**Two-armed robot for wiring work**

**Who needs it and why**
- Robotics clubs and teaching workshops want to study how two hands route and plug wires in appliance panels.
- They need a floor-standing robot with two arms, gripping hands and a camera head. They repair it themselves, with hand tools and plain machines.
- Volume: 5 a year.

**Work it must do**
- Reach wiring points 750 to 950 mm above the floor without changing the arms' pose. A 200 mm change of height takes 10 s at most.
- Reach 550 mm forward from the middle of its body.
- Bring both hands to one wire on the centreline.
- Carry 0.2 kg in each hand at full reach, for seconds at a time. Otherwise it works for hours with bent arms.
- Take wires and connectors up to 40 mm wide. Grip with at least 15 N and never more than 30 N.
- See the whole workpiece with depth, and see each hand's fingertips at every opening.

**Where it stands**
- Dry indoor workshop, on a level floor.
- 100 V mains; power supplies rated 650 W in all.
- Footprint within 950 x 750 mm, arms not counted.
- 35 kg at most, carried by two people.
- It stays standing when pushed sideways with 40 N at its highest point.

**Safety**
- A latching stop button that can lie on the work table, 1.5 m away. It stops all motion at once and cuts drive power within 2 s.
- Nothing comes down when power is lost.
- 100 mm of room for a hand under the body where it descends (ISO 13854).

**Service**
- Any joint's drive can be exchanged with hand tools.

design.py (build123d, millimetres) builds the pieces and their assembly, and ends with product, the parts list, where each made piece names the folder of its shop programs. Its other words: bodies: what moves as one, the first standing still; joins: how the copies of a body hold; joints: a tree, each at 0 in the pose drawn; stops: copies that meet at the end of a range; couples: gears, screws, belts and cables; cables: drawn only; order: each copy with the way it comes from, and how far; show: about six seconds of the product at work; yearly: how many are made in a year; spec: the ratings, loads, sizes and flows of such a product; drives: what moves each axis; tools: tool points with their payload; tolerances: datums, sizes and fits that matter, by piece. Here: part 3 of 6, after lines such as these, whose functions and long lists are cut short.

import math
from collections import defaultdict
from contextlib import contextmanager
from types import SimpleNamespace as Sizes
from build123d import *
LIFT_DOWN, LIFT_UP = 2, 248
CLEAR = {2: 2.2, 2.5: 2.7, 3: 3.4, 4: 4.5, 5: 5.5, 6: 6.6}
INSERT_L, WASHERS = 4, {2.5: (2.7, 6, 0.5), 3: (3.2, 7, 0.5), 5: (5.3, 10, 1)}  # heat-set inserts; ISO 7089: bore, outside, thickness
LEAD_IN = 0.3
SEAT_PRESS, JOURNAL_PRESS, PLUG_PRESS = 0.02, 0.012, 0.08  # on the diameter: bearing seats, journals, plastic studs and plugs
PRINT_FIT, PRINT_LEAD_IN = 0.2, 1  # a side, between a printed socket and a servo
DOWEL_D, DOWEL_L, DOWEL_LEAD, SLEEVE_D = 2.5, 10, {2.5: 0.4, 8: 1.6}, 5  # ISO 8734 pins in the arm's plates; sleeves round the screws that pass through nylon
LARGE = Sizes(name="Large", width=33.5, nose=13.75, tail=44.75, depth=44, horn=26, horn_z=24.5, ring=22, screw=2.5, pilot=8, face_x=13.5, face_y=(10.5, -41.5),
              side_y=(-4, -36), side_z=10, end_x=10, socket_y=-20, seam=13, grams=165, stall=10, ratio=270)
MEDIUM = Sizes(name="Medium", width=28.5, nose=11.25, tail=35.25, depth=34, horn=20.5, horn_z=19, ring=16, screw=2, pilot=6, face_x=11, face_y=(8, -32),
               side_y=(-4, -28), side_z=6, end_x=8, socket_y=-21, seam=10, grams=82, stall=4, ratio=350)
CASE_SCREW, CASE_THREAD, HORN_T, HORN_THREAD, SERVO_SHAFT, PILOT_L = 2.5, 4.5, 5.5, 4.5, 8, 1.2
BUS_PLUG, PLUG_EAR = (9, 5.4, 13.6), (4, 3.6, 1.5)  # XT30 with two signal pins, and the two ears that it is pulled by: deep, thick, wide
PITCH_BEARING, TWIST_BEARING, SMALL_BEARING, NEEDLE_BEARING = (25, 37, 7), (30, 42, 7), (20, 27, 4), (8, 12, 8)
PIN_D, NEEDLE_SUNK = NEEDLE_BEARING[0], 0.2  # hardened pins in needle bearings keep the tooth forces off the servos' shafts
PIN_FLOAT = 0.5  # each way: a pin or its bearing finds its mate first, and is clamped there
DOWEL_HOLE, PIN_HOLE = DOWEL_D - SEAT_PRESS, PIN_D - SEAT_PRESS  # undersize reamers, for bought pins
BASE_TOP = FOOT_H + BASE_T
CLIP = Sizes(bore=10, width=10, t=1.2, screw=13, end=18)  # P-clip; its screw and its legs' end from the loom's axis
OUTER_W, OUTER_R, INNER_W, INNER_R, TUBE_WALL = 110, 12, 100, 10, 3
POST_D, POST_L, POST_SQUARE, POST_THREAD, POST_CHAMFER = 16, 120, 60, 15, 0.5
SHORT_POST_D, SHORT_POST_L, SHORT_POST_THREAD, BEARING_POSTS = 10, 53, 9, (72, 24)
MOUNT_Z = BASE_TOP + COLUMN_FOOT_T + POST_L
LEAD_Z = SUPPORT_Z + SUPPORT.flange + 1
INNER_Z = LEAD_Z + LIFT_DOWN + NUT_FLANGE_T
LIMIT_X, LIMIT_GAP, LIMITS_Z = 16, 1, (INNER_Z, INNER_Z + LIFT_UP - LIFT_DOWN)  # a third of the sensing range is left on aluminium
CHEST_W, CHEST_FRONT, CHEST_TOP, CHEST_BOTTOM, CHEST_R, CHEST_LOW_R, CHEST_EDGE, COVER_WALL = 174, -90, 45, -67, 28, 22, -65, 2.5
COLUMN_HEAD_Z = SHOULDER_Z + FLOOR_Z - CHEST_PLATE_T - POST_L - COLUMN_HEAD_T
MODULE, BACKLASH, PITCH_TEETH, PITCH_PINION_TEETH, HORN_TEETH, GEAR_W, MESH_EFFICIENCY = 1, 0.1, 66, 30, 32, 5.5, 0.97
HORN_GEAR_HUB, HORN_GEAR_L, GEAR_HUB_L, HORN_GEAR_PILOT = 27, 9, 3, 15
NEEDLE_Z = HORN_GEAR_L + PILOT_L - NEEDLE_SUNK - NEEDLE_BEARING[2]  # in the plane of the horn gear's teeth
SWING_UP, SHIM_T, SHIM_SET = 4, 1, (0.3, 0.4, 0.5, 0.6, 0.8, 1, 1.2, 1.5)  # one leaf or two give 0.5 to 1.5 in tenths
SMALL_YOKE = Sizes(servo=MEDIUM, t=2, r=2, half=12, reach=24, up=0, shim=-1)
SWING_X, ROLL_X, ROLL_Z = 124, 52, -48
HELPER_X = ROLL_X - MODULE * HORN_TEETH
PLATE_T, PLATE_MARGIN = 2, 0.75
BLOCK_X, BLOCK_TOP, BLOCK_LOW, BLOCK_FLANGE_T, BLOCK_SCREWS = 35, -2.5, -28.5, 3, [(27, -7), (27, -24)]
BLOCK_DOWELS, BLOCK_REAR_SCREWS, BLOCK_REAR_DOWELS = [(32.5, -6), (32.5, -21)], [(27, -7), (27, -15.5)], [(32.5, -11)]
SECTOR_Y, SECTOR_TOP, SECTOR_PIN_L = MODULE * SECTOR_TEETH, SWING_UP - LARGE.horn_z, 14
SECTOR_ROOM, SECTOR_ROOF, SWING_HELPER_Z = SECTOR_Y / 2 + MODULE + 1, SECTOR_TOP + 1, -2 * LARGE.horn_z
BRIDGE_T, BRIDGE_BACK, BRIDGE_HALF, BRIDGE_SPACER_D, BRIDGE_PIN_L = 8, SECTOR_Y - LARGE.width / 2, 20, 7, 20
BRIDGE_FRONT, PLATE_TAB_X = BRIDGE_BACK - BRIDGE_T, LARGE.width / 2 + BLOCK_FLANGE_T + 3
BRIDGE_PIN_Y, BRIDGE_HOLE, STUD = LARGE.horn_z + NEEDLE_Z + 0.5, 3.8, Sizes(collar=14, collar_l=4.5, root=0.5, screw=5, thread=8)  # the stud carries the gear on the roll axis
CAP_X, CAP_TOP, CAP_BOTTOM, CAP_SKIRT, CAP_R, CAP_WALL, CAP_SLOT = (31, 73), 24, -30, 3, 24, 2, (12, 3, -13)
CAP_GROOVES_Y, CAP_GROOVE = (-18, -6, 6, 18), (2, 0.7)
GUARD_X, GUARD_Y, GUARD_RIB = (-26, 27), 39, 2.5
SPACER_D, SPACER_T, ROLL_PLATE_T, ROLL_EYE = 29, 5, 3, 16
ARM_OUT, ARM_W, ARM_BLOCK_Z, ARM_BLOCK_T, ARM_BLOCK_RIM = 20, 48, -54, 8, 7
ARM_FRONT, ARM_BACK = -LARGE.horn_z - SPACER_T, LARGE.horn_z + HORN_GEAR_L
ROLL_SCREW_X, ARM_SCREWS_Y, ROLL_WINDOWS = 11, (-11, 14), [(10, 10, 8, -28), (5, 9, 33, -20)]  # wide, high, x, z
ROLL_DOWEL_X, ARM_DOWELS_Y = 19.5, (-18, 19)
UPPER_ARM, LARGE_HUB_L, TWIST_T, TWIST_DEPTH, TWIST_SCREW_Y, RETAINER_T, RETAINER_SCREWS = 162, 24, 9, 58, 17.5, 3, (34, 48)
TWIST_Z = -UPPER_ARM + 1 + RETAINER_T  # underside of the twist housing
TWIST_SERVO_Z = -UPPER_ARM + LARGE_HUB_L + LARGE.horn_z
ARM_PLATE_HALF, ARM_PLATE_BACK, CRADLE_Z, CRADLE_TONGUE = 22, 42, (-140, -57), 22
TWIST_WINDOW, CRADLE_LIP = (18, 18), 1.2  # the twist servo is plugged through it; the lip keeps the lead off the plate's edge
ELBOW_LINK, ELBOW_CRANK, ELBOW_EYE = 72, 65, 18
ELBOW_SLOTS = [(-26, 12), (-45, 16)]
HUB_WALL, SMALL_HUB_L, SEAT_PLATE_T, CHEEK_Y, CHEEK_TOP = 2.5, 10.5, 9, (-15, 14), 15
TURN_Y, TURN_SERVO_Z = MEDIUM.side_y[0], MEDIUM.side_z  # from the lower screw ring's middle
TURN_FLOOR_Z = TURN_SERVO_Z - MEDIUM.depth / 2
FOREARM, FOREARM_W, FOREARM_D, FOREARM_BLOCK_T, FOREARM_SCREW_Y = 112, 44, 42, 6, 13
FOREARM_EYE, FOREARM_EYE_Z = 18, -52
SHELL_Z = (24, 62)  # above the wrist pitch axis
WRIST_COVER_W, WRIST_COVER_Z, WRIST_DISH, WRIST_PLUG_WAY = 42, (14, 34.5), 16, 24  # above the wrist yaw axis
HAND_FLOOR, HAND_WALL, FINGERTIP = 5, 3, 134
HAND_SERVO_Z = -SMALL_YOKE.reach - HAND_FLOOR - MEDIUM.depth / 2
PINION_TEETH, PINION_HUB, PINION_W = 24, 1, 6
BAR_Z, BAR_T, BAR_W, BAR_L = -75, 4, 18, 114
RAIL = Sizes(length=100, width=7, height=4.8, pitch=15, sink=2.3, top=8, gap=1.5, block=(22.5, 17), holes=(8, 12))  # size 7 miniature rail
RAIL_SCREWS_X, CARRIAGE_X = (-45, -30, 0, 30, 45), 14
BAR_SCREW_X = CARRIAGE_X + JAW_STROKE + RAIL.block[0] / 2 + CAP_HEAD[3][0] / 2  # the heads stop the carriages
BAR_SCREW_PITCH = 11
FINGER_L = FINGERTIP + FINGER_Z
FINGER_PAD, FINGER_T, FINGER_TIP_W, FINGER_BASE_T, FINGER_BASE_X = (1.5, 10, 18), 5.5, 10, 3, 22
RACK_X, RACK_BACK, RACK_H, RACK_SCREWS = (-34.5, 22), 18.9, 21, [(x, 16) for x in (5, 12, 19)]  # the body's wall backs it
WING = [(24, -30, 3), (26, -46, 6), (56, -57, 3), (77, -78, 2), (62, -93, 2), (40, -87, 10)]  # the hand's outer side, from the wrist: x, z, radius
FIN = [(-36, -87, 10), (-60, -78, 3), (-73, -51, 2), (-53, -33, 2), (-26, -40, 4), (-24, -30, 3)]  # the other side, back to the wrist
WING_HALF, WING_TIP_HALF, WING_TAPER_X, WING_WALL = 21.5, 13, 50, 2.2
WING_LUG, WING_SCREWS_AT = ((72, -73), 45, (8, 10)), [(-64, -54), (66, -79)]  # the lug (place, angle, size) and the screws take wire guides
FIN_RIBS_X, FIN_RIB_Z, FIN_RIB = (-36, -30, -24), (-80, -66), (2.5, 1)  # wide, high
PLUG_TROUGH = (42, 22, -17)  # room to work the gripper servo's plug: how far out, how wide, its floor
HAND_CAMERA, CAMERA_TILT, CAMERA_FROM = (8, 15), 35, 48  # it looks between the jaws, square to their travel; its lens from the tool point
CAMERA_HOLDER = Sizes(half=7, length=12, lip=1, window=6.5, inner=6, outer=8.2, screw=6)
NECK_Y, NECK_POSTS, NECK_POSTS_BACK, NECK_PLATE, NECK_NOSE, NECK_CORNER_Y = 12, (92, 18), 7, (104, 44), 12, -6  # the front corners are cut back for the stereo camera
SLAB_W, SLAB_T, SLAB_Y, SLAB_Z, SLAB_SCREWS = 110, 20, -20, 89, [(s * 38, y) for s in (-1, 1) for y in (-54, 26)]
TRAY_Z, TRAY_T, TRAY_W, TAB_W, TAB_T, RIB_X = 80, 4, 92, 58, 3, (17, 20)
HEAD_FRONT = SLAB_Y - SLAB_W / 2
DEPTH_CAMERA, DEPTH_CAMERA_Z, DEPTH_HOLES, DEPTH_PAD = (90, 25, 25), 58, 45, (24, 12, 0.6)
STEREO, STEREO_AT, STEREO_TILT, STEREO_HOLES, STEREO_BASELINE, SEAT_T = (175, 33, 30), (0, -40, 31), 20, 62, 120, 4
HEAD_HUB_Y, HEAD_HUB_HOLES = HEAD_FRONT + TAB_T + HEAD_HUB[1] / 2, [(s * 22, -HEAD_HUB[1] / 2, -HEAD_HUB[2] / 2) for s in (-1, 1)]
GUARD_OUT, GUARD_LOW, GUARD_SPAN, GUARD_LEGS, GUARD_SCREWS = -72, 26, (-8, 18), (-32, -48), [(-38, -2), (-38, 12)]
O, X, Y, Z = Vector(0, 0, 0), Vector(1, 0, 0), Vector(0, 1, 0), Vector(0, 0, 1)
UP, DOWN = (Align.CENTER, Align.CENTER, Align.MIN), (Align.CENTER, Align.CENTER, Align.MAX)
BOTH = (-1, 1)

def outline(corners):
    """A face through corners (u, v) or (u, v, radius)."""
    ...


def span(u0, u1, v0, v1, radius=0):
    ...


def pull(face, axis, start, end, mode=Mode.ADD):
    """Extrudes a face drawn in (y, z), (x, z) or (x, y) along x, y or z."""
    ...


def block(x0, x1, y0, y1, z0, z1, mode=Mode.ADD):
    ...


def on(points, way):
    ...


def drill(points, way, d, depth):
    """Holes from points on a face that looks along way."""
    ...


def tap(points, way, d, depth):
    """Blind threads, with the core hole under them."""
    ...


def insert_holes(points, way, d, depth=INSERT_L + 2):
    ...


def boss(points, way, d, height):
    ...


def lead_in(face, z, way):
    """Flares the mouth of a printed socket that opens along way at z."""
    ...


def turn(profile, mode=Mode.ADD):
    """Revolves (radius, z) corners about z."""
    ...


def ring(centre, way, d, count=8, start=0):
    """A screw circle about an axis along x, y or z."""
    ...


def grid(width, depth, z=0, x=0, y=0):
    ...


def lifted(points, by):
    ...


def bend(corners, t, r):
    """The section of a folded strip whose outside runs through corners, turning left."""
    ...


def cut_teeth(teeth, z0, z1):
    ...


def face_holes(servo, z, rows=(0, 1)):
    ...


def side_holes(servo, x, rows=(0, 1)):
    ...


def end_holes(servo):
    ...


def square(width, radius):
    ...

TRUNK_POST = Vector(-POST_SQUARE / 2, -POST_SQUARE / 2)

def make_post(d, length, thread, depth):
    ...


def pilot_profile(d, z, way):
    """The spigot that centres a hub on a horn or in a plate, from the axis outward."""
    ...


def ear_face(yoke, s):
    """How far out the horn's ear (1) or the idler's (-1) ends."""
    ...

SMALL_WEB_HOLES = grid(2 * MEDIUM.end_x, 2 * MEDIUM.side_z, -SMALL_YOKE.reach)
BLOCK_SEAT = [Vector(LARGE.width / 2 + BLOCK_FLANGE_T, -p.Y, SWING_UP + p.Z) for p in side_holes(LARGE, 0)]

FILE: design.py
def make_left_shoulder_block():
    x, half, top, nip = LARGE.width / 2, LARGE.depth / 2, SWING_UP + 15, SECTOR_Y / 2
    foot = [(-half, BLOCK_TOP), (-half, BLOCK_LOW), (6, BLOCK_LOW), (6, SECTOR_ROOF, 3)]  # the fixed sector swings in behind it
    tooth = [(nip - 2, SECTOR_ROOF, 3), (nip - 2, SECTOR_TOP - SWING_UP - 0.5), (nip + 2, SECTOR_TOP - SWING_UP - 0.5), (nip + 2, SECTOR_ROOF, 3)]  # it fills the sectors' nip
    with BuildPart() as part:
        pull(outline([*foot, *tooth, (40, SECTOR_ROOF, 2), (40, top, 3), (-2, top, 3), (-2, BLOCK_TOP, 4)]), "x", x, x + BLOCK_FLANGE_T)
        pull(outline([*foot, (half, SECTOR_ROOF), (half, BLOCK_TOP)]), "x", x, BLOCK_X)
        pull(span(-10, 1, BLOCK_LOW + 3, -16, 4), "x", x, BLOCK_X, Mode.SUBTRACT)
        drill(BLOCK_SEAT, X, CLEAR[2.5], BLOCK_FLANGE_T)
        drill([p for p in BLOCK_SEAT if p.Y < half and p.Z < 0], -X, 5.2, BLOCK_X)
        for s, screws, dowels in ((-1, BLOCK_SCREWS, BLOCK_DOWELS), (1, BLOCK_REAR_SCREWS, BLOCK_REAR_DOWELS)):
            tap(across(screws, s * half), Y * s, 3, 7.5 if s < 0 else 10)
            drill(across(dowels, s * half), Y * s, DOWEL_HOLE, DOWEL_L - 0.5)
    return part.part


def make_right_shoulder_block():
    with BuildPart() as part:
        add(make_left_shoulder_block())
        mirror(about=Plane.YZ, mode=Mode.REPLACE)
    return part.part


ROLL_NOSE, ROLL_TAIL = ([(ROLL_X + p.X, ROLL_Z - p.Y) for p in face_holes(LARGE, 0, [k])] for k in (0, 1))
HELPER_NOSE, HELPER_TAIL = ([(HELPER_X + p.Y, ROLL_Z + p.X) for p in face_holes(LARGE, 0, [k])] for k in (0, 1))


def across(points, y):
    return [Vector(x, y, z) for x, z in points]


def add_shoulder_plate(edge, screws, dowels):
    """Spans both roll servos; edge is the way down from its top, beside the swing servo."""
    w, y = LARGE.width / 2 + PLATE_MARGIN, PLATE_T / 2
    inner, top, step = HELPER_X - LARGE.tail - PLATE_MARGIN, ROLL_Z + LARGE.tail + PLATE_MARGIN, ROLL_Z + w - 0.5
    pull(outline([(inner, ROLL_Z - w, 2), (ROLL_X + w, ROLL_Z - w, 4), (ROLL_X + w, top, 2), (PLATE_TAB_X, top, 2), *edge, (edge[-1][0] if edge else PLATE_TAB_X, step, 3), (inner, step, 2)]), "y", -y, y)
    drill([(ROLL_X, y, ROLL_Z)], Y, LARGE.horn + 1.2, PLATE_T)
    drill(across(ROLL_NOSE + ROLL_TAIL + HELPER_NOSE + HELPER_TAIL, y), Y, CLEAR[2.5], PLATE_T)
    drill(across(screws, y), Y, CLEAR[3], PLATE_T)
    drill(across(dowels, y), Y, DOWEL_HOLE, PLATE_T)


def make_shoulder_plate():  # the front one
    with BuildPart() as plate:
        add_shoulder_plate([], BLOCK_SCREWS, BLOCK_DOWELS)
    return plate.part


def make_rear_shoulder_plate():
    with BuildPart() as plate:
        add_shoulder_plate([(PLATE_TAB_X, SECTOR_ROOF, 1), (PLATE_TAB_X + 5, SECTOR_ROOF, 2)], BLOCK_REAR_SCREWS, BLOCK_REAR_DOWELS)
        drill([(HELPER_X, PLATE_T / 2, ROLL_Z)], Y, LARGE.horn + 1.2, PLATE_T)
    return plate.part


SWING_HELPER_SCREWS = [(-p.Y, SWING_HELPER_Z + p.Z) for p in side_holes(LARGE, 0)]
BRIDGE_SPACER_L = BRIDGE_FRONT - LARGE.depth / 2 - PLATE_T


def make_shoulder_bridge():  # its pin in the helper's gear places it; it carries the roll stud and the second swing servo
    y, low, high, inner, riser = BRIDGE_T / 2, ROLL_Z - BRIDGE_HALF, ROLL_Z + BRIDGE_HALF, HELPER_TAIL[0][0] - 4.5, 31
    with BuildPart() as bridge:
        pull(outline([(inner, low, 5), (ROLL_X + 11, low, 16), (ROLL_X + 11, high - 4, 8), (riser + 12, high + 6, 8), (riser + 8, BLOCK_TOP, 5), (PLATE_TAB_X, BLOCK_TOP, 3),
                      (PLATE_TAB_X, SECTOR_ROOF, 3), (riser, SECTOR_ROOF, 2), (riser, high, 2), (inner, high, 5)]), "y", -y, y)
        pull(span(inner + 10, -2, low + 8, high - 8, 4), "y", -y, y, Mode.SUBTRACT)
        drill([(HELPER_X, y, ROLL_Z)], Y, PIN_HOLE, BRIDGE_T)
        drill([(ROLL_X, y, ROLL_Z)], Y, STUD.screw + 2 * PIN_FLOAT, BRIDGE_T)
        drill(across(HELPER_TAIL + SWING_HELPER_SCREWS, y), Y, CLEAR[2.5] + 0.2, BRIDGE_T)
        drill(across(BLOCK_REAR_SCREWS, y), Y, BRIDGE_HOLE, BRIDGE_T)
    return bridge.part


STUD_L = BRIDGE_FRONT - BRIDGE_PIN_Y


def make_roll_stud():  # z from the bridge; its journal is the needles' race
    r, collar, c = PIN_D / 2, STUD.collar / 2, LEAD_IN
    with BuildPart() as stud:
        turn([(0, 0), (collar - c, 0), (collar, c), (collar, STUD.collar_l), (r + STUD.root, STUD.collar_l), (r, STUD.collar_l + STUD.root), (r, STUD_L - 2 * c), (r - c, STUD_L), (0, STUD_L)])
        tap([O], -Z, STUD.screw, STUD.thread)
    return stud.part


def make_spacer(bore, d, length):
    r, c = d / 2, LEAD_IN
    with BuildPart() as spacer:
        turn([(bore / 2, 0), (r - c, 0), (r, c), (r, length - c), (r - c, length), (bore / 2, length)])
    return spacer.part


def make_bridge_spacer():  # faced to suit the bridge's measured thickness, as the two set the sectors' centres
    return make_spacer(CLEAR[3], BRIDGE_SPACER_D, BRIDGE_SPACER_L)


def make_cradle_sleeve():
    return make_spacer(CLEAR[2.5], SLEEVE_D, (ARM_W - LARGE.width) / 2)


def make_shell_sleeve():
    return make_spacer(CLEAR[2.5], SLEEVE_D, (FOREARM_W - MEDIUM.depth) / 2)


def make_short_sleeve():  # in the shoulder caps and the head frame
    return make_spacer(CLEAR[2.5], SLEEVE_D, CAP_WALL)

def make_shoulder_cap():
    (x0, x1), y = CAP_X, LARGE.depth / 2 + PLATE_T
    with BuildPart() as cap:
        pull(outline([(x0, CAP_BOTTOM + 6, 3), (x1 - 6, CAP_BOTTOM, 3), (x1, CAP_BOTTOM + 14, 6), (x1, CAP_TOP, CAP_R), (x0, CAP_TOP)]), "y", -y - CAP_WALL, y + CAP_WALL)
        crown = [e for e in cap.edges() if abs(abs(e.center().Y) - y - CAP_WALL) < 0.01 and e.center().Z > CAP_SKIRT and e.center().X > x0 + 1]
        fillet(crown, 1.8)
        pull(outline([(x0, CAP_BOTTOM), (x1 - CAP_WALL, CAP_BOTTOM), (x1 - CAP_WALL, CAP_TOP - CAP_WALL, CAP_R - CAP_WALL), (x0, CAP_TOP - CAP_WALL)]), "y", -y, y, Mode.SUBTRACT)
        block(x0, x1 + 1, -y, y, CAP_BOTTOM, CAP_SKIRT, Mode.SUBTRACT)
        wide, deep = CAP_GROOVE
        groove = outline([(x0 + 4, CAP_TOP + 1), (x0 + 4, CAP_TOP - deep), (x1 - deep, CAP_TOP - deep, CAP_R - deep), (x1 - deep, CAP_BOTTOM), (x1 + 1, CAP_BOTTOM), (x1 + 1, CAP_TOP + 1)])
        for middle in CAP_GROOVES_Y:
            pull(groove, "y", middle - wide / 2, middle + wide / 2, Mode.SUBTRACT)
        drill(across(ROLL_TAIL, y + CAP_WALL), Y, SLEEVE_D - PLUG_PRESS, 2 * (y + CAP_WALL))
        with BuildSketch(Plane.XZ):
            with Locations((ROLL_X, CAP_SLOT[2])):
                SlotOverall(*CAP_SLOT[:2])
        extrude(amount=y + CAP_WALL, both=True, mode=Mode.SUBTRACT)
    return cap.part


def make_gear_guard():  # z from the roll axis; the bridge closes its back
    (x0, x1), y, half = GUARD_X, LARGE.depth / 2 + PLATE_T, 20
    with BuildPart() as guard:
        pull(outline([(x0, -17.5, 2), (-10, -17.5), (4, -half), (4, half), (-10, 17.5), (x0, 17.5, 2)]), "y", y, y + CAP_WALL)
        pull(outline([(-2, -half, 12), (x1, -half), (x1, half), (-2, half, 12)]), "y", y, GUARD_Y)
        pull(outline([(0, CAP_WALL - half, 10), (x1, CAP_WALL - half), (x1, half - CAP_WALL), (0, half - CAP_WALL, 10)]), "y", y, GUARD_Y, Mode.SUBTRACT)
        fingers, rib = (y + 3.5, ARM_BACK - 0.5), half + GUARD_RIB  # they fill the nips of the mesh, between the screw heads and the roll plate
        for s in BOTH:
            pull(outline([(x1 - 1, s * rib), (ROLL_X - 8, s * rib, 3), (ROLL_X - 8, s * (half - 4)), ((HELPER_X + ROLL_X) / 2, s * 10), (x1 - 1, s * (half - CAP_WALL))]), "y", *fingers)
            pull(outline([(10, s * (half - 1)), (10, s * half), (14, s * rib), (x1, s * rib), (x1, s * (half - 1))]), "y", fingers[0], GUARD_Y)
        drill(across([(HELPER_X, 0), (ROLL_X, 0)], fingers[1]), Y, MODULE * (HORN_TEETH + 2) + 2, fingers[1] - fingers[0])
        feet = [(x, y, z - ROLL_Z) for x, z in HELPER_TAIL]
        boss(feet, Y, BRIDGE_SPACER_D + 3, 10)
        drill(feet, -Y, BRIDGE_SPACER_D - PLUG_PRESS, 10)
    return guard.part


def make_horn_spacer():
    r = SPACER_D / 2
    with BuildPart() as spacer:
        turn([*pilot_profile(LARGE.pilot, 0, -1), (r, 0), (r, SPACER_T), *pilot_profile(LARGE.pilot, SPACER_T, 1)[::-1]])
        drill(ring(O, Z, LARGE.ring), -Z, CLEAR[2.5], SPACER_T)
    return spacer.part


ARM_SCREW_Z = ARM_BLOCK_Z + ARM_BLOCK_T / 2
ROLL_SCREWS = [(ARM_OUT + s * ROLL_SCREW_X, ARM_SCREW_Z) for s in BOTH]
ROLL_DOWELS = [(ARM_OUT + s * ROLL_DOWEL_X, ARM_SCREW_Z) for s in BOTH]


def make_roll_plate():
    inner, outer, y = ARM_OUT - ARM_W / 2, ARM_OUT + ARM_W / 2, ROLL_PLATE_T / 2
    neck, crown = (Vector(ROLL_EYE, 0).rotate(Axis.Z, angle) for angle in (195, 65))  # where the edges leave the eye
    with BuildPart() as plate:
        pull(outline([(inner, ARM_BLOCK_Z - 1, 2), (outer, ARM_BLOCK_Z - 1, 2), (outer, crown.Y - (outer - crown.X) * crown.X / crown.Y, 36), (crown.X, crown.Y), (neck.X, neck.Y),
                      (inner, neck.Y - (inner - neck.X) * neck.X / neck.Y, 10)]), "y", -y, y)
        boss([-Y * y], Y, 2 * ROLL_EYE, ROLL_PLATE_T)
        for wide, high, x, z in ROLL_WINDOWS:
            pull(span(x - wide / 2, x + wide / 2, z - high / 2, z + high / 2, 2), "y", -y, y, Mode.SUBTRACT)
        drill(ring(Y * y, Y, LARGE.ring), Y, CLEAR[2.5], ROLL_PLATE_T)
        drill([Y * y], Y, LARGE.pilot + 0.2, ROLL_PLATE_T)
        drill(across(ROLL_SCREWS, y), Y, CLEAR[3], ROLL_PLATE_T)
    return plate.part


def make_rear_roll_plate():
    with BuildPart() as plate:
        add(make_roll_plate())
        drill([Y * ROLL_PLATE_T / 2], Y, HORN_GEAR_PILOT + 0.1, ROLL_PLATE_T)
        drill(across(ROLL_DOWELS, ROLL_PLATE_T / 2), Y, DOWEL_HOLE, ROLL_PLATE_T)
    return plate.part


def make_upper_arm_block():
    w, rim = ARM_W / 2, ARM_BLOCK_RIM
    with BuildPart() as part:
        pull(span(-w, w, ARM_FRONT, ARM_BACK, 2), "z", 0, ARM_BLOCK_T)
        pull(span(rim - w, w - rim, ARM_FRONT + rim, ARM_BACK - rim, 4), "z", 0, ARM_BLOCK_T, Mode.SUBTRACT)
        for s, y in zip(BOTH, (ARM_FRONT, ARM_BACK)):
            drill([(x - ARM_OUT, y, ARM_BLOCK_T / 2) for x, _ in ROLL_SCREWS], Y * s, 3, rim + 1)
            drill([(s * w, v, ARM_BLOCK_T / 2) for v in ARM_SCREWS_Y], X * s, 3, rim + 1)
            drill([(s * w, v, ARM_BLOCK_T / 2) for v in ARM_DOWELS_Y], X * s, DOWEL_HOLE, rim + 1)
        drill([(x - ARM_OUT, ARM_BACK, ARM_BLOCK_T / 2) for x, _ in ROLL_DOWELS], Y, DOWEL_HOLE, DOWEL_L - 1.5)
    return part.part


def twist_servo_screws(x):
    return [Vector(x, -p.Y, TWIST_SERVO_Z + p.Z) for p in side_holes(LARGE, 0)]


def twist_window(grow=0):
    y, z = (size / 2 + grow for size in TWIST_WINDOW)
    return Pos(-LARGE.socket_y, TWIST_SERVO_Z) * span(-y, y, -z, z, 3 + grow)


def make_upper_arm_plate():
    x, half, top = PLATE_T / 2, ARM_PLATE_HALF, ARM_BLOCK_Z + ARM_BLOCK_T
    with BuildPart() as plate:
        pull(outline([(-half, top, 3), (half, top, 3), (half, TWIST_SERVO_Z + 34, 10), (ARM_PLATE_BACK, TWIST_SERVO_Z + 16, 6), (ARM_PLATE_BACK, TWIST_SERVO_Z - 16, 6), (half + 1, TWIST_SERVO_Z - 30, 10),
                      (half + 1, TWIST_Z, 3), (-half - 1, TWIST_Z, 3), (-half - 1, TWIST_SERVO_Z - 30, 10), (-half + 6, TWIST_SERVO_Z, 30), (-half, TWIST_SERVO_Z + 34, 10)]), "x", -x, x)
        pull(twist_window(CRADLE_LIP + 2 * PRINT_FIT), "x", -x, x, Mode.SUBTRACT)
        drill([(x, y, ARM_SCREW_Z) for y in ARM_SCREWS_Y], X, CLEAR[3], PLATE_T)
        drill([(x, y, ARM_SCREW_Z) for y in ARM_DOWELS_Y], X, DOWEL_HOLE, PLATE_T)
        drill(twist_servo_screws(x) + [(x, s * TWIST_SCREW_Y, TWIST_Z + TWIST_T / 2) for s in BOTH], X, CLEAR[2.5], PLATE_T)
    return plate.part


def make_twist_cradle():
    w, inside, (low, top), front, back = ARM_W / 2 - PRINT_FIT, LARGE.width / 2 + PRINT_FIT, CRADLE_Z, ARM_FRONT + 3, ARM_PLATE_BACK - 1
    half = [(CRADLE_TONGUE / 2, low, 3), (CRADLE_TONGUE / 2, TWIST_SERVO_Z - 12, 10), (w, TWIST_SERVO_Z, 4), (w, top, 0)]
    with BuildPart() as cradle:
        pull(outline(half + [(-x, z, r) for x, z, r in half[::-1]]), "y", front, front + COVER_WALL)
        for s in BOTH:
            pull(outline([(front + 1, TWIST_SERVO_Z + 2), (-2, TWIST_SERVO_Z - 15), (back, TWIST_SERVO_Z - 15, 5), (back, TWIST_SERVO_Z + 15, 5), (front + 1, TWIST_SERVO_Z + 15)]), "x", s * inside, s * w)
        pull(outline([(-inside, back - PRINT_LEAD_IN), (inside, back - PRINT_LEAD_IN), (inside + PRINT_LEAD_IN, back), (-inside - PRINT_LEAD_IN, back)]), "z", low, top, Mode.SUBTRACT)
        for s in BOTH:
            pull(twist_window(CRADLE_LIP), "x", s * w, s * (ARM_W / 2 + PLATE_T + 0.5))
        pull(twist_window(), "x", -ARM_W, ARM_W, Mode.SUBTRACT)
        drill(twist_servo_screws(w), X, SLEEVE_D - PLUG_PRESS, ARM_W)
        drill([(0, front, top - 18)], -Y, 14, 1)
        block(-5, 5, front, front + COVER_WALL, top - 19.5, top - 16.5, Mode.SUBTRACT)
    return cradle.part


def seat(bearing, z, way, through):
    """A bearing's seat in a face at z that looks along way, its lead-in, and the shoulder's bore behind."""
    bore, outside, width = bearing
    depth = width if bearing is TWIST_BEARING else width - 0.5
    drill([Z * z], Z * way, outside - SEAT_PRESS, depth)
    drill([Z * z], Z * way, outside - (outside - bore) / 4, through)
    with on([Z * z], -Z * way):
        Cone((outside - SEAT_PRESS) / 2 + LEAD_IN, (outside - SEAT_PRESS) / 2, LEAD_IN, align=UP, mode=Mode.SUBTRACT)


def make_twist_housing():
    with BuildPart() as housing:
        pull(span(-ARM_W / 2, ARM_W / 2, -TWIST_DEPTH / 2, TWIST_DEPTH / 2, 4), "z", 0, TWIST_T)
        seat(TWIST_BEARING, 0, -1, TWIST_T)
        drill(grid(*RETAINER_SCREWS), -Z, CLEAR[2.5], TWIST_T)
        for s in BOTH:
            tap([(s * ARM_W / 2, t * TWIST_SCREW_Y, TWIST_T / 2) for t in BOTH], X * s, 2.5, 5)
    return housing.part


def make_bearing_retainer():
    with BuildPart() as retainer:
        pull(span(1 - ARM_W / 2, ARM_W / 2 - 1, 0.5 - TWIST_DEPTH / 2, TWIST_DEPTH / 2 - 0.5, 6), "z", 0, -RETAINER_T)
        drill([O], Z, TWIST_BEARING[1] - 3, RETAINER_T)
        drill(grid(*RETAINER_SCREWS), Z, 2.5, RETAINER_T)
    return retainer.part


def make_hub(servo, bearing, length, shoulder_z):
    """Sits on a horn at z = 0 and carries the next link through a bearing."""
    journal, body, c = (bearing[0] + JOURNAL_PRESS) / 2, servo.horn / 2 + 0.5, LEAD_IN
    shoulder = bearing[0] / 2 + (bearing[1] - bearing[0]) / 8
    with BuildPart() as hub:
        waist = [(body, 0), (body, shoulder_z - 2), (shoulder, shoulder_z - 2)] if body < journal else [(shoulder, 0)]
        turn([*pilot_profile(servo.pilot, 0, -1), *waist, (shoulder, shoulder_z), (journal, shoulder_z), (journal, length - c), (journal - c, length), *pilot_profile(servo.pilot, length, 1)[::-1]])
        drill([-Z * PILOT_L], -Z, servo.pilot - HUB_WALL, length + 2 * PILOT_L)
        drill(ring(O, Z, servo.ring), -Z, CLEAR[servo.screw], length)
    return hub.part


SMALL_BEARING_Z = SEAT_PLATE_T + 0.5 - SMALL_BEARING[2]  # from the servo's face


def make_large_hub():
    return make_hub(LARGE, TWIST_BEARING, LARGE_HUB_L, LARGE_HUB_L - 1 - RETAINER_T - TWIST_BEARING[2])


def make_small_hub():
    return make_hub(MEDIUM, SMALL_BEARING, SMALL_HUB_L, SMALL_BEARING_Z + MEDIUM.depth / 2 - MEDIUM.horn_z)


def elbow_tail_screws(x):
    return [Vector(x, p.X, p.Y) for p in face_holes(LARGE, 0, [1])]


def make_elbow_plate():
    x, r = PLATE_T / 2, ELBOW_EYE
    low = Vector(x, 0, -ELBOW_LINK)
    with BuildPart() as plate:
        block(-x, x, -r, r, -ELBOW_LINK, 0)
        boss([X * x, low], -X, 2 * r, PLATE_T)
        drill([X * x], X, LARGE.horn + 1.2, PLATE_T)
        for z, length in ELBOW_SLOTS:
            pull(span(-5, 5, z - length / 2, z + length / 2, 2), "x", -x, x, Mode.SUBTRACT)
        half, near = BUS_PLUG[2] / 2 + 1.5, TURN_Y - MEDIUM.socket_y - BUS_PLUG[1] / 2 - 0.5  # the forearm servo's plugs come out through this notch
        pull(Pos(0, -ELBOW_LINK) * Rot(Z=-ELBOW_CRANK) * span(near, 2 * r, TURN_SERVO_Z - half, TURN_SERVO_Z + half, 1), "x", -x, x, Mode.SUBTRACT)
        drill([low, *ring(low, X, LARGE.ring, 8, -ELBOW_CRANK), *elbow_tail_screws(x)], X, CLEAR[2.5], PLATE_T)
    return plate.part


def turn_servo_screws(z):
    return [Vector(p.X, -p.Y, z) for p in face_holes(MEDIUM, 0, [1])]


def make_forearm_housing():  # about the forearm's axis, z from the lower screw ring
    w, slot, low = LARGE.depth / 2, MEDIUM.width / 2 + 0.05, TURN_FLOOR_Z - SEAT_PLATE_T
    front, back = (y - TURN_Y for y in CHEEK_Y)
    half = [(12, -17, 3), (w, front - 1, 1), (w, back + 1, 1), (15, 36.5, 3)]
    with BuildPart() as housing:
        pull(outline(half + [(-x, y, r) for x, y, r in half[::-1]]), "z", low, TURN_FLOOR_Z)
        for s in BOTH:
            block(s * slot, s * w, front, back, TURN_FLOOR_Z, CHEEK_TOP)
            tap(ring((s * w, -TURN_Y, 0), X, LARGE.ring), X * s, 2.5, 4.6)
            drill([(s * w, -TURN_Y, 0)], X * s, CLEAR[2.5], w)
        seat(SMALL_BEARING, low, -1, SEAT_PLATE_T)
        drill(turn_servo_screws(low), -Z, CLEAR[2.5], SEAT_PLATE_T)
    return housing.part


def make_forearm_block():
    w, t = FOREARM_W / 2, FOREARM_BLOCK_T
    with BuildPart() as part:
        pull(span(-w, w, -FOREARM_D / 2, FOREARM_D / 2, 4), "z", 0, -t)
        drill([O], Z, MEDIUM.pilot + 0.1, t)
        drill(ring(O, Z, MEDIUM.ring), Z, CLEAR[2], t)
        drill([(0, s * 15, 0) for s in BOTH], Z, 7.5, t)
        for s in BOTH:
            tap([(s * w, u * FOREARM_SCREW_Y, -t / 2) for u in BOTH], X * s, 2.5, 5)
    return part.part


def wrist_tail_screws(x, z=0):
    return [Vector(x, p.X, z - p.Y) for p in face_holes(MEDIUM, 0, [1])]


def make_forearm_plate():
    x, half = PLATE_T / 2, FOREARM_D / 2
    with BuildPart() as plate:
        pull(outline([(3 - half, 0, 2), (half - 3, 0, 2), (half, -24, 20), (half, SHELL_Z[0] - FOREARM, 4), (-half, SHELL_Z[0] - FOREARM, 4), (-half, -24, 20)]), "x", -x, x)
        drill([(x, 0, FOREARM_EYE_Z)], X, FOREARM_EYE, PLATE_T)
        drill([(x, s * FOREARM_SCREW_Y, -FOREARM_BLOCK_T / 2) for s in BOTH] + wrist_tail_screws(x, -FOREARM), X, CLEAR[2.5], PLATE_T)
    return plate.part


def socket_screws(way, reach):
    """The medium servo's tail pair of side holes, for a servo that hangs with its tail up."""
    return [way * reach + Z.cross(way) * s * MEDIUM.side_z - Z * MEDIUM.side_y[1] for s in BOTH]


def socket_face(width, depth):
    """A printed socket for a servo of that section."""
    return span(-width / 2 - PRINT_FIT, width / 2 + PRINT_FIT, -depth / 2 - PRINT_FIT, depth / 2 + PRINT_FIT)


def make_forearm_shell():
    w, half, (low, top), socket = FOREARM_W / 2 - PRINT_FIT, FOREARM_D / 2, SHELL_Z, socket_face(MEDIUM.depth, MEDIUM.width)
    with BuildPart() as shell:
        pull(span(-w, w, -half, half, 2), "z", low, top)
        pull(socket, "z", low, top, Mode.SUBTRACT)
        lead_in(socket, low, -1)
        pull(span(2 - w, w - 2, 2 - half, half - 2, 2), "z", MEDIUM.tail + 1, top, Mode.SUBTRACT)
        drill(wrist_tail_screws(w), X, SLEEVE_D - PLUG_PRESS, FOREARM_W)
        drill(socket_screws(Y, half), Y, CLEAR[2.5] + 0.2, FOREARM_D)
    return shell.part


def make_wrist_cover():
    w, (low, top), socket = WRIST_COVER_W / 2, WRIST_COVER_Z, socket_face(MEDIUM.width, MEDIUM.depth)
    with BuildPart() as cover:
        pull(square(WRIST_COVER_W, 5), "z", low, top)
        pull(socket, "z", low, top, Mode.SUBTRACT)
        lead_in(socket, low, -1)
        pull(span(-WRIST_PLUG_WAY / 2, WRIST_PLUG_WAY / 2, low - 3, -MEDIUM.socket_y + 3.5, 2), "x", -w, w, Mode.SUBTRACT)
        drill(socket_screws(X, w), X, CLEAR[2.5] + 0.2, WRIST_COVER_W)
        for s in BOTH:
            drill([(0, s * w, (low + top) / 2)], Y * s, WRIST_DISH, 2)
    return cover.part


# ---------------------------------------------------------------- hands

HAND_WEB_HOLES = [Vector(p.Y, p.X, p.Z) for p in SMALL_WEB_HOLES]
TOOL_POINT = Z * (5 - FINGERTIP)
CAMERA_WAY, CAMERA_OUT = (way.rotate(Axis.X, CAMERA_TILT) for way in (Z, -Y))  # from the tool point to the camera, and square to that


def by_camera(behind, out=0):
    """A point behind the lens and off its axis."""
    return TOOL_POINT + CAMERA_WAY * (CAMERA_FROM + behind) + CAMERA_OUT * out


def hand_servo_screws(x):
    return [Vector(x, p.Y, HAND_SERVO_Z + p.Z) for p in side_holes(MEDIUM, 0) if p.Y < -WING_HALF]


CAMERA_BACK, CAMERA_INSERT = by_camera(HAND_CAMERA[1]), by_camera(CAMERA_HOLDER.screw, CAMERA_HOLDER.outer)
CAMERA_HOLDER_SCREWS = face_holes(MEDIUM, HAND_SERVO_Z - MEDIUM.depth / 2 - HAND_WALL, [1])
BAR_SCREWS = grid(2 * BAR_SCREW_X, BAR_SCREW_PITCH)
HAND_TAIL_SCREWS = [p + Vector(0, -HAND_WALL, HAND_SERVO_Z) for p in end_holes(MEDIUM) if p.Z > 0]
WING_SCREWS = across(WING_SCREWS_AT, -WING_TIP_HALF)


def make_left_gripper_body():
    w, top, seat_z, face = MEDIUM.width / 2 + HAND_WALL, -SMALL_YOKE.reach, HAND_SERVO_Z + MEDIUM.depth / 2, HAND_SERVO_Z - MEDIUM.depth / 2
    low, tip, room = WING[4][1], WING[3][0], WING_HALF - WING_WALL
    plan = [(WING_TAPER_X, -WING_HALF), (tip - 17, -WING_TIP_HALF), (tip + 1, -WING_TIP_HALF)]
    plan += [(x, -y) for x, y in plan[::-1]]
    with BuildPart() as body:
        pull(outline(WING + FIN), "y", -WING_HALF, WING_HALF)
        pull(outline(plan + [(-x, y) for x, y in plan[::-1]]), "z", top, low, Mode.INTERSECT)
        pull(outline([(MEDIUM.nose + HAND_WALL, top, 2), (-MEDIUM.tail - HAND_WALL, top, 5), (-MEDIUM.tail - HAND_WALL, face - HAND_WALL, 3), (MEDIUM.nose + HAND_WALL, face - HAND_WALL)]), "x", -w, w)
        block(-WING_TAPER_X + WING_WALL, WING_TAPER_X - WING_WALL, -room, room, face, low, Mode.SUBTRACT)  # room for the racks
        socket = Pos(0, (MEDIUM.nose - MEDIUM.tail) / 2) * socket_face(MEDIUM.width, MEDIUM.nose + MEDIUM.tail)
        pull(socket, "z", seat_z, low, Mode.SUBTRACT)
        lead_in(socket, face, -1)
        block(-BAR_L / 2 - 0.5, BAR_L / 2 + 0.5, -BAR_W / 2 - 0.5, BAR_W / 2 + 0.5, BAR_Z, low, Mode.SUBTRACT)
        out, wide, floor = PLUG_TROUGH
        for s, roof, front in zip(BOTH, ((-43, -38), (-49, -56)), (floor + WING_WALL, -room)):  # hollows
            pull(outline([(s * (w + 3), roof[0]), (s * (WING_TAPER_X - 4), roof[1]), (s * (WING_TAPER_X - 4), face), (s * (w + 3), face)]), "y", front, room, Mode.SUBTRACT)
            drill(hand_servo_screws(s * w), X * s, CLEAR[2.5] + 0.2, HAND_WALL)
        pull(span(-59, -out, face, -43, 3), "y", WING_WALL - WING_TIP_HALF, WING_TIP_HALF - WING_WALL, Mode.SUBTRACT)
        block(-MEDIUM.width / 2, -out, -WING_HALF - 3, floor, HAND_SERVO_Z - wide / 2, HAND_SERVO_Z + wide / 2, Mode.SUBTRACT)
        for x in FIN_RIBS_X:
            pull(span(x - FIN_RIB[0] / 2, x + FIN_RIB[0] / 2, *FIN_RIB_Z, 1), "y", -WING_HALF, -WING_HALF - FIN_RIB[1])
        at, angle, (thick, long) = WING_LUG
        pull(Pos(at) * Rot(Z=angle) * square(long, 1), "y", -thick / 2, thick / 2)
        insert_holes(HAND_WEB_HOLES, Z, 2.5, HAND_FLOOR)
        insert_holes(lifted(BAR_SCREWS, Z * BAR_Z), -Z, 3, INSERT_L + 4)
        drill(HAND_TAIL_SCREWS, -Y, CLEAR[2.5] + 0.2, HAND_WALL)
        insert_holes(WING_SCREWS, -Y, 2.5, INSERT_L + 3)
    return body.part


def make_right_gripper_body():
    with BuildPart() as body:
        add(make_left_gripper_body())
        mirror(about=Plane.YZ, mode=Mode.REPLACE)
    return body.part


def make_camera_holder():  # on the gripper servo's face, under its tail
    h, face, near, far = CAMERA_HOLDER, HAND_SERVO_Z - MEDIUM.depth / 2, -WING_HALF - 0.5, PRINT_FIT - MEDIUM.tail
    nose = [by_camera(*at) for at in ((HAND_CAMERA[1] + 3, 1 - h.inner), (h.length, 1 - h.inner), (h.length, h.outer), (-h.lip, h.outer), (-h.lip, -h.inner))]
    with BuildPart() as holder:
        pull(span(PRINT_FIT - MEDIUM.width / 2, MEDIUM.width / 2 - PRINT_FIT, far, near, 1), "z", face, face - HAND_WALL)
        pull(outline([(near, face - HAND_WALL), (far, face - HAND_WALL), *((p.Y, p.Z, 0.8) for p in nose)]), "x", -h.half, h.half)
        drill([by_camera(h.length)], CAMERA_WAY, HAND_CAMERA[0] + 0.3, h.length)
        drill([by_camera(0)], CAMERA_WAY, h.window, h.lip)
        insert_holes([CAMERA_INSERT], CAMERA_OUT, 2.5)
        drill(CAMERA_HOLDER_SCREWS, -Z, CLEAR[2.5] + 0.2, HAND_WALL)
    return holder.part


def make_gripper_pinion():
    tip, top = MODULE * (PINION_TEETH / 2 + 1), PINION_HUB + PINION_W
    with BuildPart() as pinion:
        turn([*pilot_profile(MEDIUM.pilot, 0, -1), (MEDIUM.horn / 2, 0), (MEDIUM.horn / 2, PINION_HUB), (tip, PINION_HUB), (tip, top), (0, top)])
        cut_teeth(PINION_TEETH, PINION_HUB, top)
        drill(ring(O, Z, MEDIUM.ring), -Z, CLEAR[2], top)
    return pinion.part


RACK_PITCH_Y = MODULE * PINION_TEETH / 2
RACK_GAPS = range(math.ceil((RACK_X[0] + 1.5) / math.pi / MODULE), math.floor((RACK_X[1] - 1.5) / math.pi / MODULE) + 1)


def make_rack():  # a gap lies at x = 0
    slope, half, tip, root = math.tan(math.radians(20)), (math.pi * MODULE / 2 + BACKLASH) / 2, RACK_PITCH_Y - MODULE, RACK_PITCH_Y + 1.25 * MODULE
    gap = [(-half - slope * MODULE, tip), (1.25 * slope * MODULE - half, root), (half - 1.25 * slope * MODULE, root), (half + slope * MODULE, tip)]
    teeth = [(x + k * math.pi * MODULE, y) for k in RACK_GAPS for x, y in gap]
    with BuildPart() as rack:
        pull(outline([(RACK_X[0], tip), *teeth, (RACK_X[1], tip), (RACK_X[1], RACK_BACK), (RACK_X[0], RACK_BACK)]), "z", 0, RACK_H)
        tap(RACK_SCREWS, -Z, 2, 6)
    return rack.part


def make_rail_bar():
    with BuildPart() as bar:
        pull(span(-BAR_L / 2, BAR_L / 2, -BAR_W / 2, BAR_W / 2, 3), "z", 0, -BAR_T)
        drill([(x, 0) for x in RAIL_SCREWS_X], Z, 2, BAR_T)
        drill(BAR_SCREWS, Z, CLEAR[3], BAR_T)  # the play centres the racks on the pinion
    return bar.part


FINGER_SCREWS = grid(*RAIL.holes, x=CARRIAGE_X)


def make_finger():  # x from the hand's middle with the fingers shut
    half, tip, x = RAIL.block[1] / 2, FINGER_TIP_W / 2, FINGER_PAD[0]
    with BuildPart() as finger:
        pull(outline([(-half, 0), (RACK_BACK, 0), (RACK_BACK, -FINGER_BASE_T), (half - 1, -FINGER_BASE_T, 4), (tip + 1, -22, 20), (tip, -FINGER_L, 2), (-tip, -FINGER_L, 2), (-tip - 1, -22, 20), (-half, -FINGER_BASE_T)]), "x", x, x + FINGER_T)
        block(x, FINGER_BASE_X, -half, RACK_BACK, 0, -FINGER_BASE_T)
        drill(FINGER_SCREWS + RACK_SCREWS, Z, CLEAR[2], FINGER_BASE_T)
    return finger.part


def make_finger_pad():
    t, width, length = FINGER_PAD
    with BuildPart() as pad:
        pull(span(-width / 2, width / 2, -length / 2, length / 2, 2), "x", -t / 2, t / 2)
    return pad.part


# ---------------------------------------------------------------- neck and head

def make_neck_post():  # four more carry the lift's bearing plate
    return make_post(SHORT_POST_D, SHORT_POST_L, 4, SHORT_POST_THREAD)


def pan_servo_screws(z):
    return [Vector(p.Y, p.X, z) for p in face_holes(MEDIUM, 0, [1])]


def make_neck_plate():
    w, half = NECK_PLATE[0] / 2, NECK_PLATE[1] / 2
    side = [(NECK_NOSE, -half, 20), (w, NECK_CORNER_Y, 6), (w, half, 6)]
    with BuildPart() as plate:
        pull(outline(side + [(-x, y, r) for x, y, r in side[::-1]]), "z", 0, SEAT_PLATE_T)
        seat(SMALL_BEARING, SEAT_PLATE_T, 1, SEAT_PLATE_T)
        pull(span(20, 38, -8, 16, 5), "z", 0, SEAT_PLATE_T, Mode.SUBTRACT)
        drill(grid(*NECK_POSTS, y=NECK_POSTS_BACK), -Z, CLEAR[4], SEAT_PLATE_T)
        drill(pan_servo_screws(0), -Z, CLEAR[2.5], SEAT_PLATE_T)
    return plate.part


STEREO_SEAT = Pos(STEREO_AT) * Rot(X=STEREO_TILT)
STEREO_BACK = Y.rotate(Axis.X, STEREO_TILT)
STEREO_SCREWS = [(STEREO_SEAT * Pos(s * STEREO_HOLES / 2, SEAT_T, 0)).position for s in BOTH]
DEPTH_SCREWS = [Vector(s * DEPTH_HOLES / 2, HEAD_FRONT + TAB_T, DEPTH_CAMERA_Z) for s in BOTH]
HEAD_HUB_SCREWS = lifted(HEAD_HUB_HOLES, Vector(0, HEAD_HUB_Y - TAB_T, TRAY_Z))


def make_head_frame():
    half, roof, top = MEDIUM.width / 2, MEDIUM.tail + PRINT_FIT, TRAY_Z + TRAY_T
    tray = [(TAB_W / 2, HEAD_FRONT, 0), (TAB_W / 2, -60, 2), (TRAY_W / 2, -60, 4), (TRAY_W / 2, 32, 4)]
    with BuildPart() as frame:
        for s in BOTH:
            jaw, low = half + PRINT_FIT, SHELL_Z[0]
            pull(outline([(s * jaw, roof + 3), (s * jaw, low + PRINT_LEAD_IN), (s * (jaw + PRINT_LEAD_IN), low), (s * (half + 3), low), (s * (half + 3), roof + 3)]), "x", 1 - RIB_X[0], RIB_X[0] - 1)
            pull(outline([(-40, roof), (half + 3, roof), (28, TRAY_Z), (-40, TRAY_Z)]), "x", s * RIB_X[0], s * RIB_X[1])
        pull(span(-28, 8, roof + 12, TRAY_Z - 9, 6), "x", -RIB_X[1], RIB_X[1], Mode.SUBTRACT)
        block(-RIB_X[1], RIB_X[1], -40, half + 3, roof, roof + 3)
        with Locations(STEREO_SEAT):
            Box(STEREO_HOLES + 12, SEAT_T, 24, align=(Align.CENTER, Align.MIN, Align.CENTER))
        pull(outline(tray + [(-x, y, r) for x, y, r in tray[::-1]]), "z", TRAY_Z, top)
        pull(span(-13, 28, -34, 18, 6), "z", TRAY_Z, top, Mode.SUBTRACT)
        pull(outline([(-TAB_W / 2, top), (-TAB_W / 2, DEPTH_CAMERA_Z - 8, 5), (TAB_W / 2, DEPTH_CAMERA_Z - 8, 5), (TAB_W / 2, top)]), "y", HEAD_FRONT, HEAD_FRONT + TAB_T)
        with Locations(STEREO_SEAT):
            Box(*STEREO, align=(Align.CENTER, Align.MAX, Align.CENTER), mode=Mode.SUBTRACT)
        drill(socket_screws(Y, half + 3), Y, SLEEVE_D - PLUG_PRESS, 2 * half + 6)
        for s in BOTH:  # the washers lie flush on sleeve and jaw
            drill(socket_screws(Y * s, half + 3), Y * s, WASHERS[2.5][1] + 0.6, 3 - CAP_WALL)
        drill(socket_screws(-Y, half + 8), Y, 7, 20)  # for the key
        drill(STEREO_SCREWS, STEREO_BACK, CLEAR[3], SEAT_T)
        drill(DEPTH_SCREWS, Y, CLEAR[3], TAB_T)
        drill(HEAD_HUB_SCREWS, -Y, CLEAR[2.5] + 0.2, TAB_T)
        drill([(x, y, top) for x, y in SLAB_SCREWS], Z, CLEAR[3], TRAY_T)
        insert_holes([(x, y, top) for x, y in GUARD_SCREWS], Z, 3, TRAY_T)
    return frame.part


def make_head_slab():  # z from its rim
    feet = [(x, y - SLAB_Y, TRAY_Z + TRAY_T - SLAB_Z) for x, y in SLAB_SCREWS]
    with BuildPart() as slab:
        pull(square(SLAB_W, 4), "z", 0, SLAB_T)
        fillet(slab.faces().sort_by(Axis.Z)[-1].edges(), 1.5)
        pull(square(SLAB_W - 2 * COVER_WALL, 2), "z", 0, SLAB_T - COVER_WALL, Mode.SUBTRACT)
        for turned in (0, 90):  # ribs
            with Locations(Z * (SLAB_T - 1)):
                Box(SLAB_W - 2, 2, 9, rotation=(0, 0, turned), align=DOWN)
        boss(feet, Z, 9, SLAB_T - 1 - feet[0][2])
        insert_holes(feet, -Z, 3)
    return slab.part


def make_cable_guard():
    top = TRAY_Z + TRAY_T + PLATE_T
    with BuildPart() as guard:
        pull(bend([(GUARD_LEGS[0], top), (GUARD_OUT, top), (GUARD_OUT, GUARD_LOW), (GUARD_LEGS[1], GUARD_LOW)], PLATE_T, PLATE_T), "y", *GUARD_SPAN)
        drill([(x, y, top) for x, y in GUARD_SCREWS], Z, CLEAR[3], PLATE_T)
    return guard.part


# ---------------------------------------------------------------- how it goes together

places, bodies, order, joins, joints, couples, drives, stops, tools, cables = defaultdict(list), defaultdict(list), [], [], [], [], [], [], [], []
benches, screw_kinds = [order], {}
rounded = lambda v, digits=4: [round(c, digits) + 0 for c in v]

class Link:
    """A rigid body's frame. What is written for the left side comes out mirrored on the right (side -1)."""

    def __init__(self, body, frame=Location(), side=1):
        self.body, self.frame, self.side = body, frame, side

    def shifted(self, p):
        p = Vector(p)
        return self.frame * Pos(self.side * p.X, p.Y, p.Z)

    def point(self, p):
        return self.shifted(p).position

    def way(self, v):
        return (self.point(v) - self.point(O)).normalized()

    def moved(self, at=O, axis=X, angle=0, body=None, side=None):
        axis = Vector(axis.X, self.side * axis.Y, self.side * axis.Z)
        return Link(body or self.body, self.shifted(at) * Location((0, 0, 0), tuple(axis), angle), side or self.side)

    def hinge(self, name, at, axis, angle, limits=None, crank=0):
        child = self.moved(at, axis, angle - crank, name)
        joints.append({"name": name, "type": "hinge", "on": self.body, "moves": name, "at": rounded(self.point(at)), "axis": rounded(self.way(axis) * self.side, 6)})
        if limits:
            joints[-1]["range"] = [end - angle for end in limits]
        return child

    def slide(self, name, at, axis, limits):
        joints.append({"name": name, "type": "slide", "on": self.body, "moves": name, "at": rounded(self.point(at)), "axis": rounded(self.way(axis), 6), "range": list(limits)})
        return Link(name, self.frame, self.side)

    def place(self, at=O, z=Z, y=None, even="x"):
        """Where a piece stands; even names the piece's axis along which it is symmetric, so that one piece serves both sides."""
        y = y or (Y if abs(z.Y) < 0.9 else Z)
        return Plane(self.point(at), x_dir=self.way(y.cross(z)) * (self.side if even == "x" else 1), z_dir=self.way(z) * (self.side if even == "z" else 1)).location

    def hold(self, piece, place):
        places[piece].append(place)
        bodies[self.body].append(name := f"{piece}-{len(places[piece])}")
        return name

    def step(self, names, way=Z, travel=30):
        benches[-1].append({"put": names, "from": rounded(self.way(way), 6), "travel": travel} if benches[-1] else {"put": names})

    def by_way_of(self, *moves):
        """The last piece comes round a corner; its moves, from its place outward."""
        benches[-1][-1] = {"put": benches[-1][-1]["put"], "path": [rounded(self.way(move) * move.length) for move in moves]}

    def put(self, piece, at=O, z=Z, y=None, even="x", way=None, travel=30):
        self.step([name := self.hold(piece, self.place(at, z, y, even))], way or z, travel)
        return name

    def several(self, piece, points, way, travel):
        self.step(names := [self.hold(piece, self.place(p, way)) for p in points], way, travel)
        return names

    def screws(self, d, length, points, way, well=0, black=False, locked=True):
        """Bright screws are stainless A4-80, black ones class 12.9."""
        name = f"{'Black screw' if black else 'Screw'} M{d}x{length}" + ", thread lock" * locked
        screw_kinds[name] = {"bought": f"ISO4762 M{d}x{length}", "finish": "blackened steel" if black else "stainless steel"}
        return self.several(name, points, way, length + well + 1)

    def washered(self, d, length, points, way, **kind):
        self.several(f"Washer M{d}", points, way, 5)
        return self.screws(d, length, lifted(points, way * WASHERS[d][2]), way, **kind)

    def inserts(self, d, points, way, host):
        joins.extend([name, host, "press"] for name in self.several(f"Insert M{d}", points, way, INSERT_L + 1))  # melted in

    def dowels(self, points, way, host):
        """Pins through a plate into its block; the holes are reamed with the two screwed together."""
        joins.extend([name, host, "press"] for name in self.several(f"Dowel {DOWEL_D}x{DOWEL_L}", lifted(points, -way * DOWEL_L), way, DOWEL_L + 1))

    def pin(self, length, at, way, host):
        joins.append([self.put(f"Dowel {PIN_D}x{length}", Vector(at) - way * length, way, travel=length), host, "press"])

    def sleeves(self, piece, points, way, host):
        """Pressed through nylon until they stand on what lies behind it."""
        joins.extend([name, host, "press"] for name in self.several(piece, points, way, 12))

    def horn_gear(self, at, way, piece="Horn gear"):
        with self.aside(f"{self.body} gear", way, 12):
            gear = self.put(piece, at, way)
            joins.append([self.put("Needle bearing", at + way * NEEDLE_Z, way, travel=10), gear, "press"])
        return gear

    def tie_mount(self, at, way, along, host):
        joins.append([self.put("Cable tie mount", at, way, along, travel=10), host, "glue"])  # by its own adhesive pad

    def clip(self, at, face, leg, d, length):
        self.put("Loom clip", at, face, face.cross(leg), even="y", travel=10)
        self.washered(d, length, [at + face * 2 * CLIP.t], face)

    def trunk_tie(self, at, way, post):
        benches[-1].append({"put": [name := self.hold("Trunk tie", self.place(at, Z, way))], "in_place": "tied"})
        joins.append([name, post, "tie"])

    def bearing(self, piece, inner, at, z, way):
        names = [self.hold(f"{piece} outer ring", self.place(at, z)), inner.hold(f"{piece} inner ring", self.place(at, z))]
        self.step(names, way, 40)
        return names

    @contextmanager
    def aside(self, name, way, travel):
        """What is put inside is built on the bench first, and goes in as one."""
        benches.append([])
        yield
        steps = benches.pop()
        benches[-1].append({"group": name, "steps": steps})
        self.step([f"@{name}"], way, travel)

    def servo(self, size, idler, driven, at, z, y, plugs):
        """A servo whose case is on this link and whose horn is on the driven one, with its leads plugged in."""
        kind, place = servo_name(size, idler), self.place(at, z, y)
        horn = Plane(place.position, x_dir=driven.way(y).cross(self.way(z)), z_dir=self.way(z)).location
        self.step(names := [self.hold(f"{kind} case", place), driven.hold(f"{kind} horn", horn)])
        self.plug_in(size, names[0], at, y, plugs)
        return names

    def plug_in(self, size, case, at, nose, ways):
        for way in ways:
            joins.append([self.put("Bus plug", socket(size, at, nose, way) - way * BUS_PLUG[0], way, nose, travel=BUS_PLUG[0] + 1), case, "press"])  # a plug's friction lock


def servo_name(size, idler):
    return f"{size.name} servo with idler" if idler else f"{size.name} servo"


def socket(size, at, nose, way):
    return Vector(at) + nose * size.socket_y + way * size.width / 2


def drive(link, by, size, speed, times=1):
    """A bus servo holds a third of its stall torque for long."""
    drives.append({"joint": link.body, "by": by, "rated": round(size.stall * times / 3, 1), "peak": round(size.stall * times, 1), "speed": speed, "brake": False})


def horn_screws(link, yoke, axis, shim_from):
    """Eight screws draw one ear home; the shim then fills the gap at the other, under eight more."""
    servo, way = yoke.servo, axis * yoke.shim
    first, second = -way * ear_face(yoke, -yoke.shim), way * ear_face(yoke, yoke.shim)
    short, long = (6 + yoke.up, 8) if servo is LARGE else (5, 6)
    link.screws(servo.screw, short, ring(first, axis, servo.ring), -way)
    link.put(f"{servo.name} shim", second - way * (yoke.t + SHIM_T), way, way=shim_from, travel=2 * yoke.half)
    link.screws(servo.screw, long, ring(second, axis, servo.ring), way)


# Base and lift
TRUNK_TIES = [(-TRUNK_POST + Z * (MOUNT_Z - 42), -X), (TRUNK_POST + Z * (INNER_Z + POST_L - 10), Y), (TRUNK_POST + Z * (COLUMN_HEAD_Z + 48), (X + Y).normalized())]
LIMIT_TIES = [Vector(LIMIT_X + 12, OUTER_W / 2, z - 60) for z in LIMITS_Z]
base = Link("base")
deck = base.moved(Z * BASE_TOP)
lift = base.slide("lift", Z * INNER_Z, Z, (-LIFT_DOWN, LIFT_UP))
spindle = Link(base.hinge("lift screw", Z * LEAD_Z, Z, 0).body)
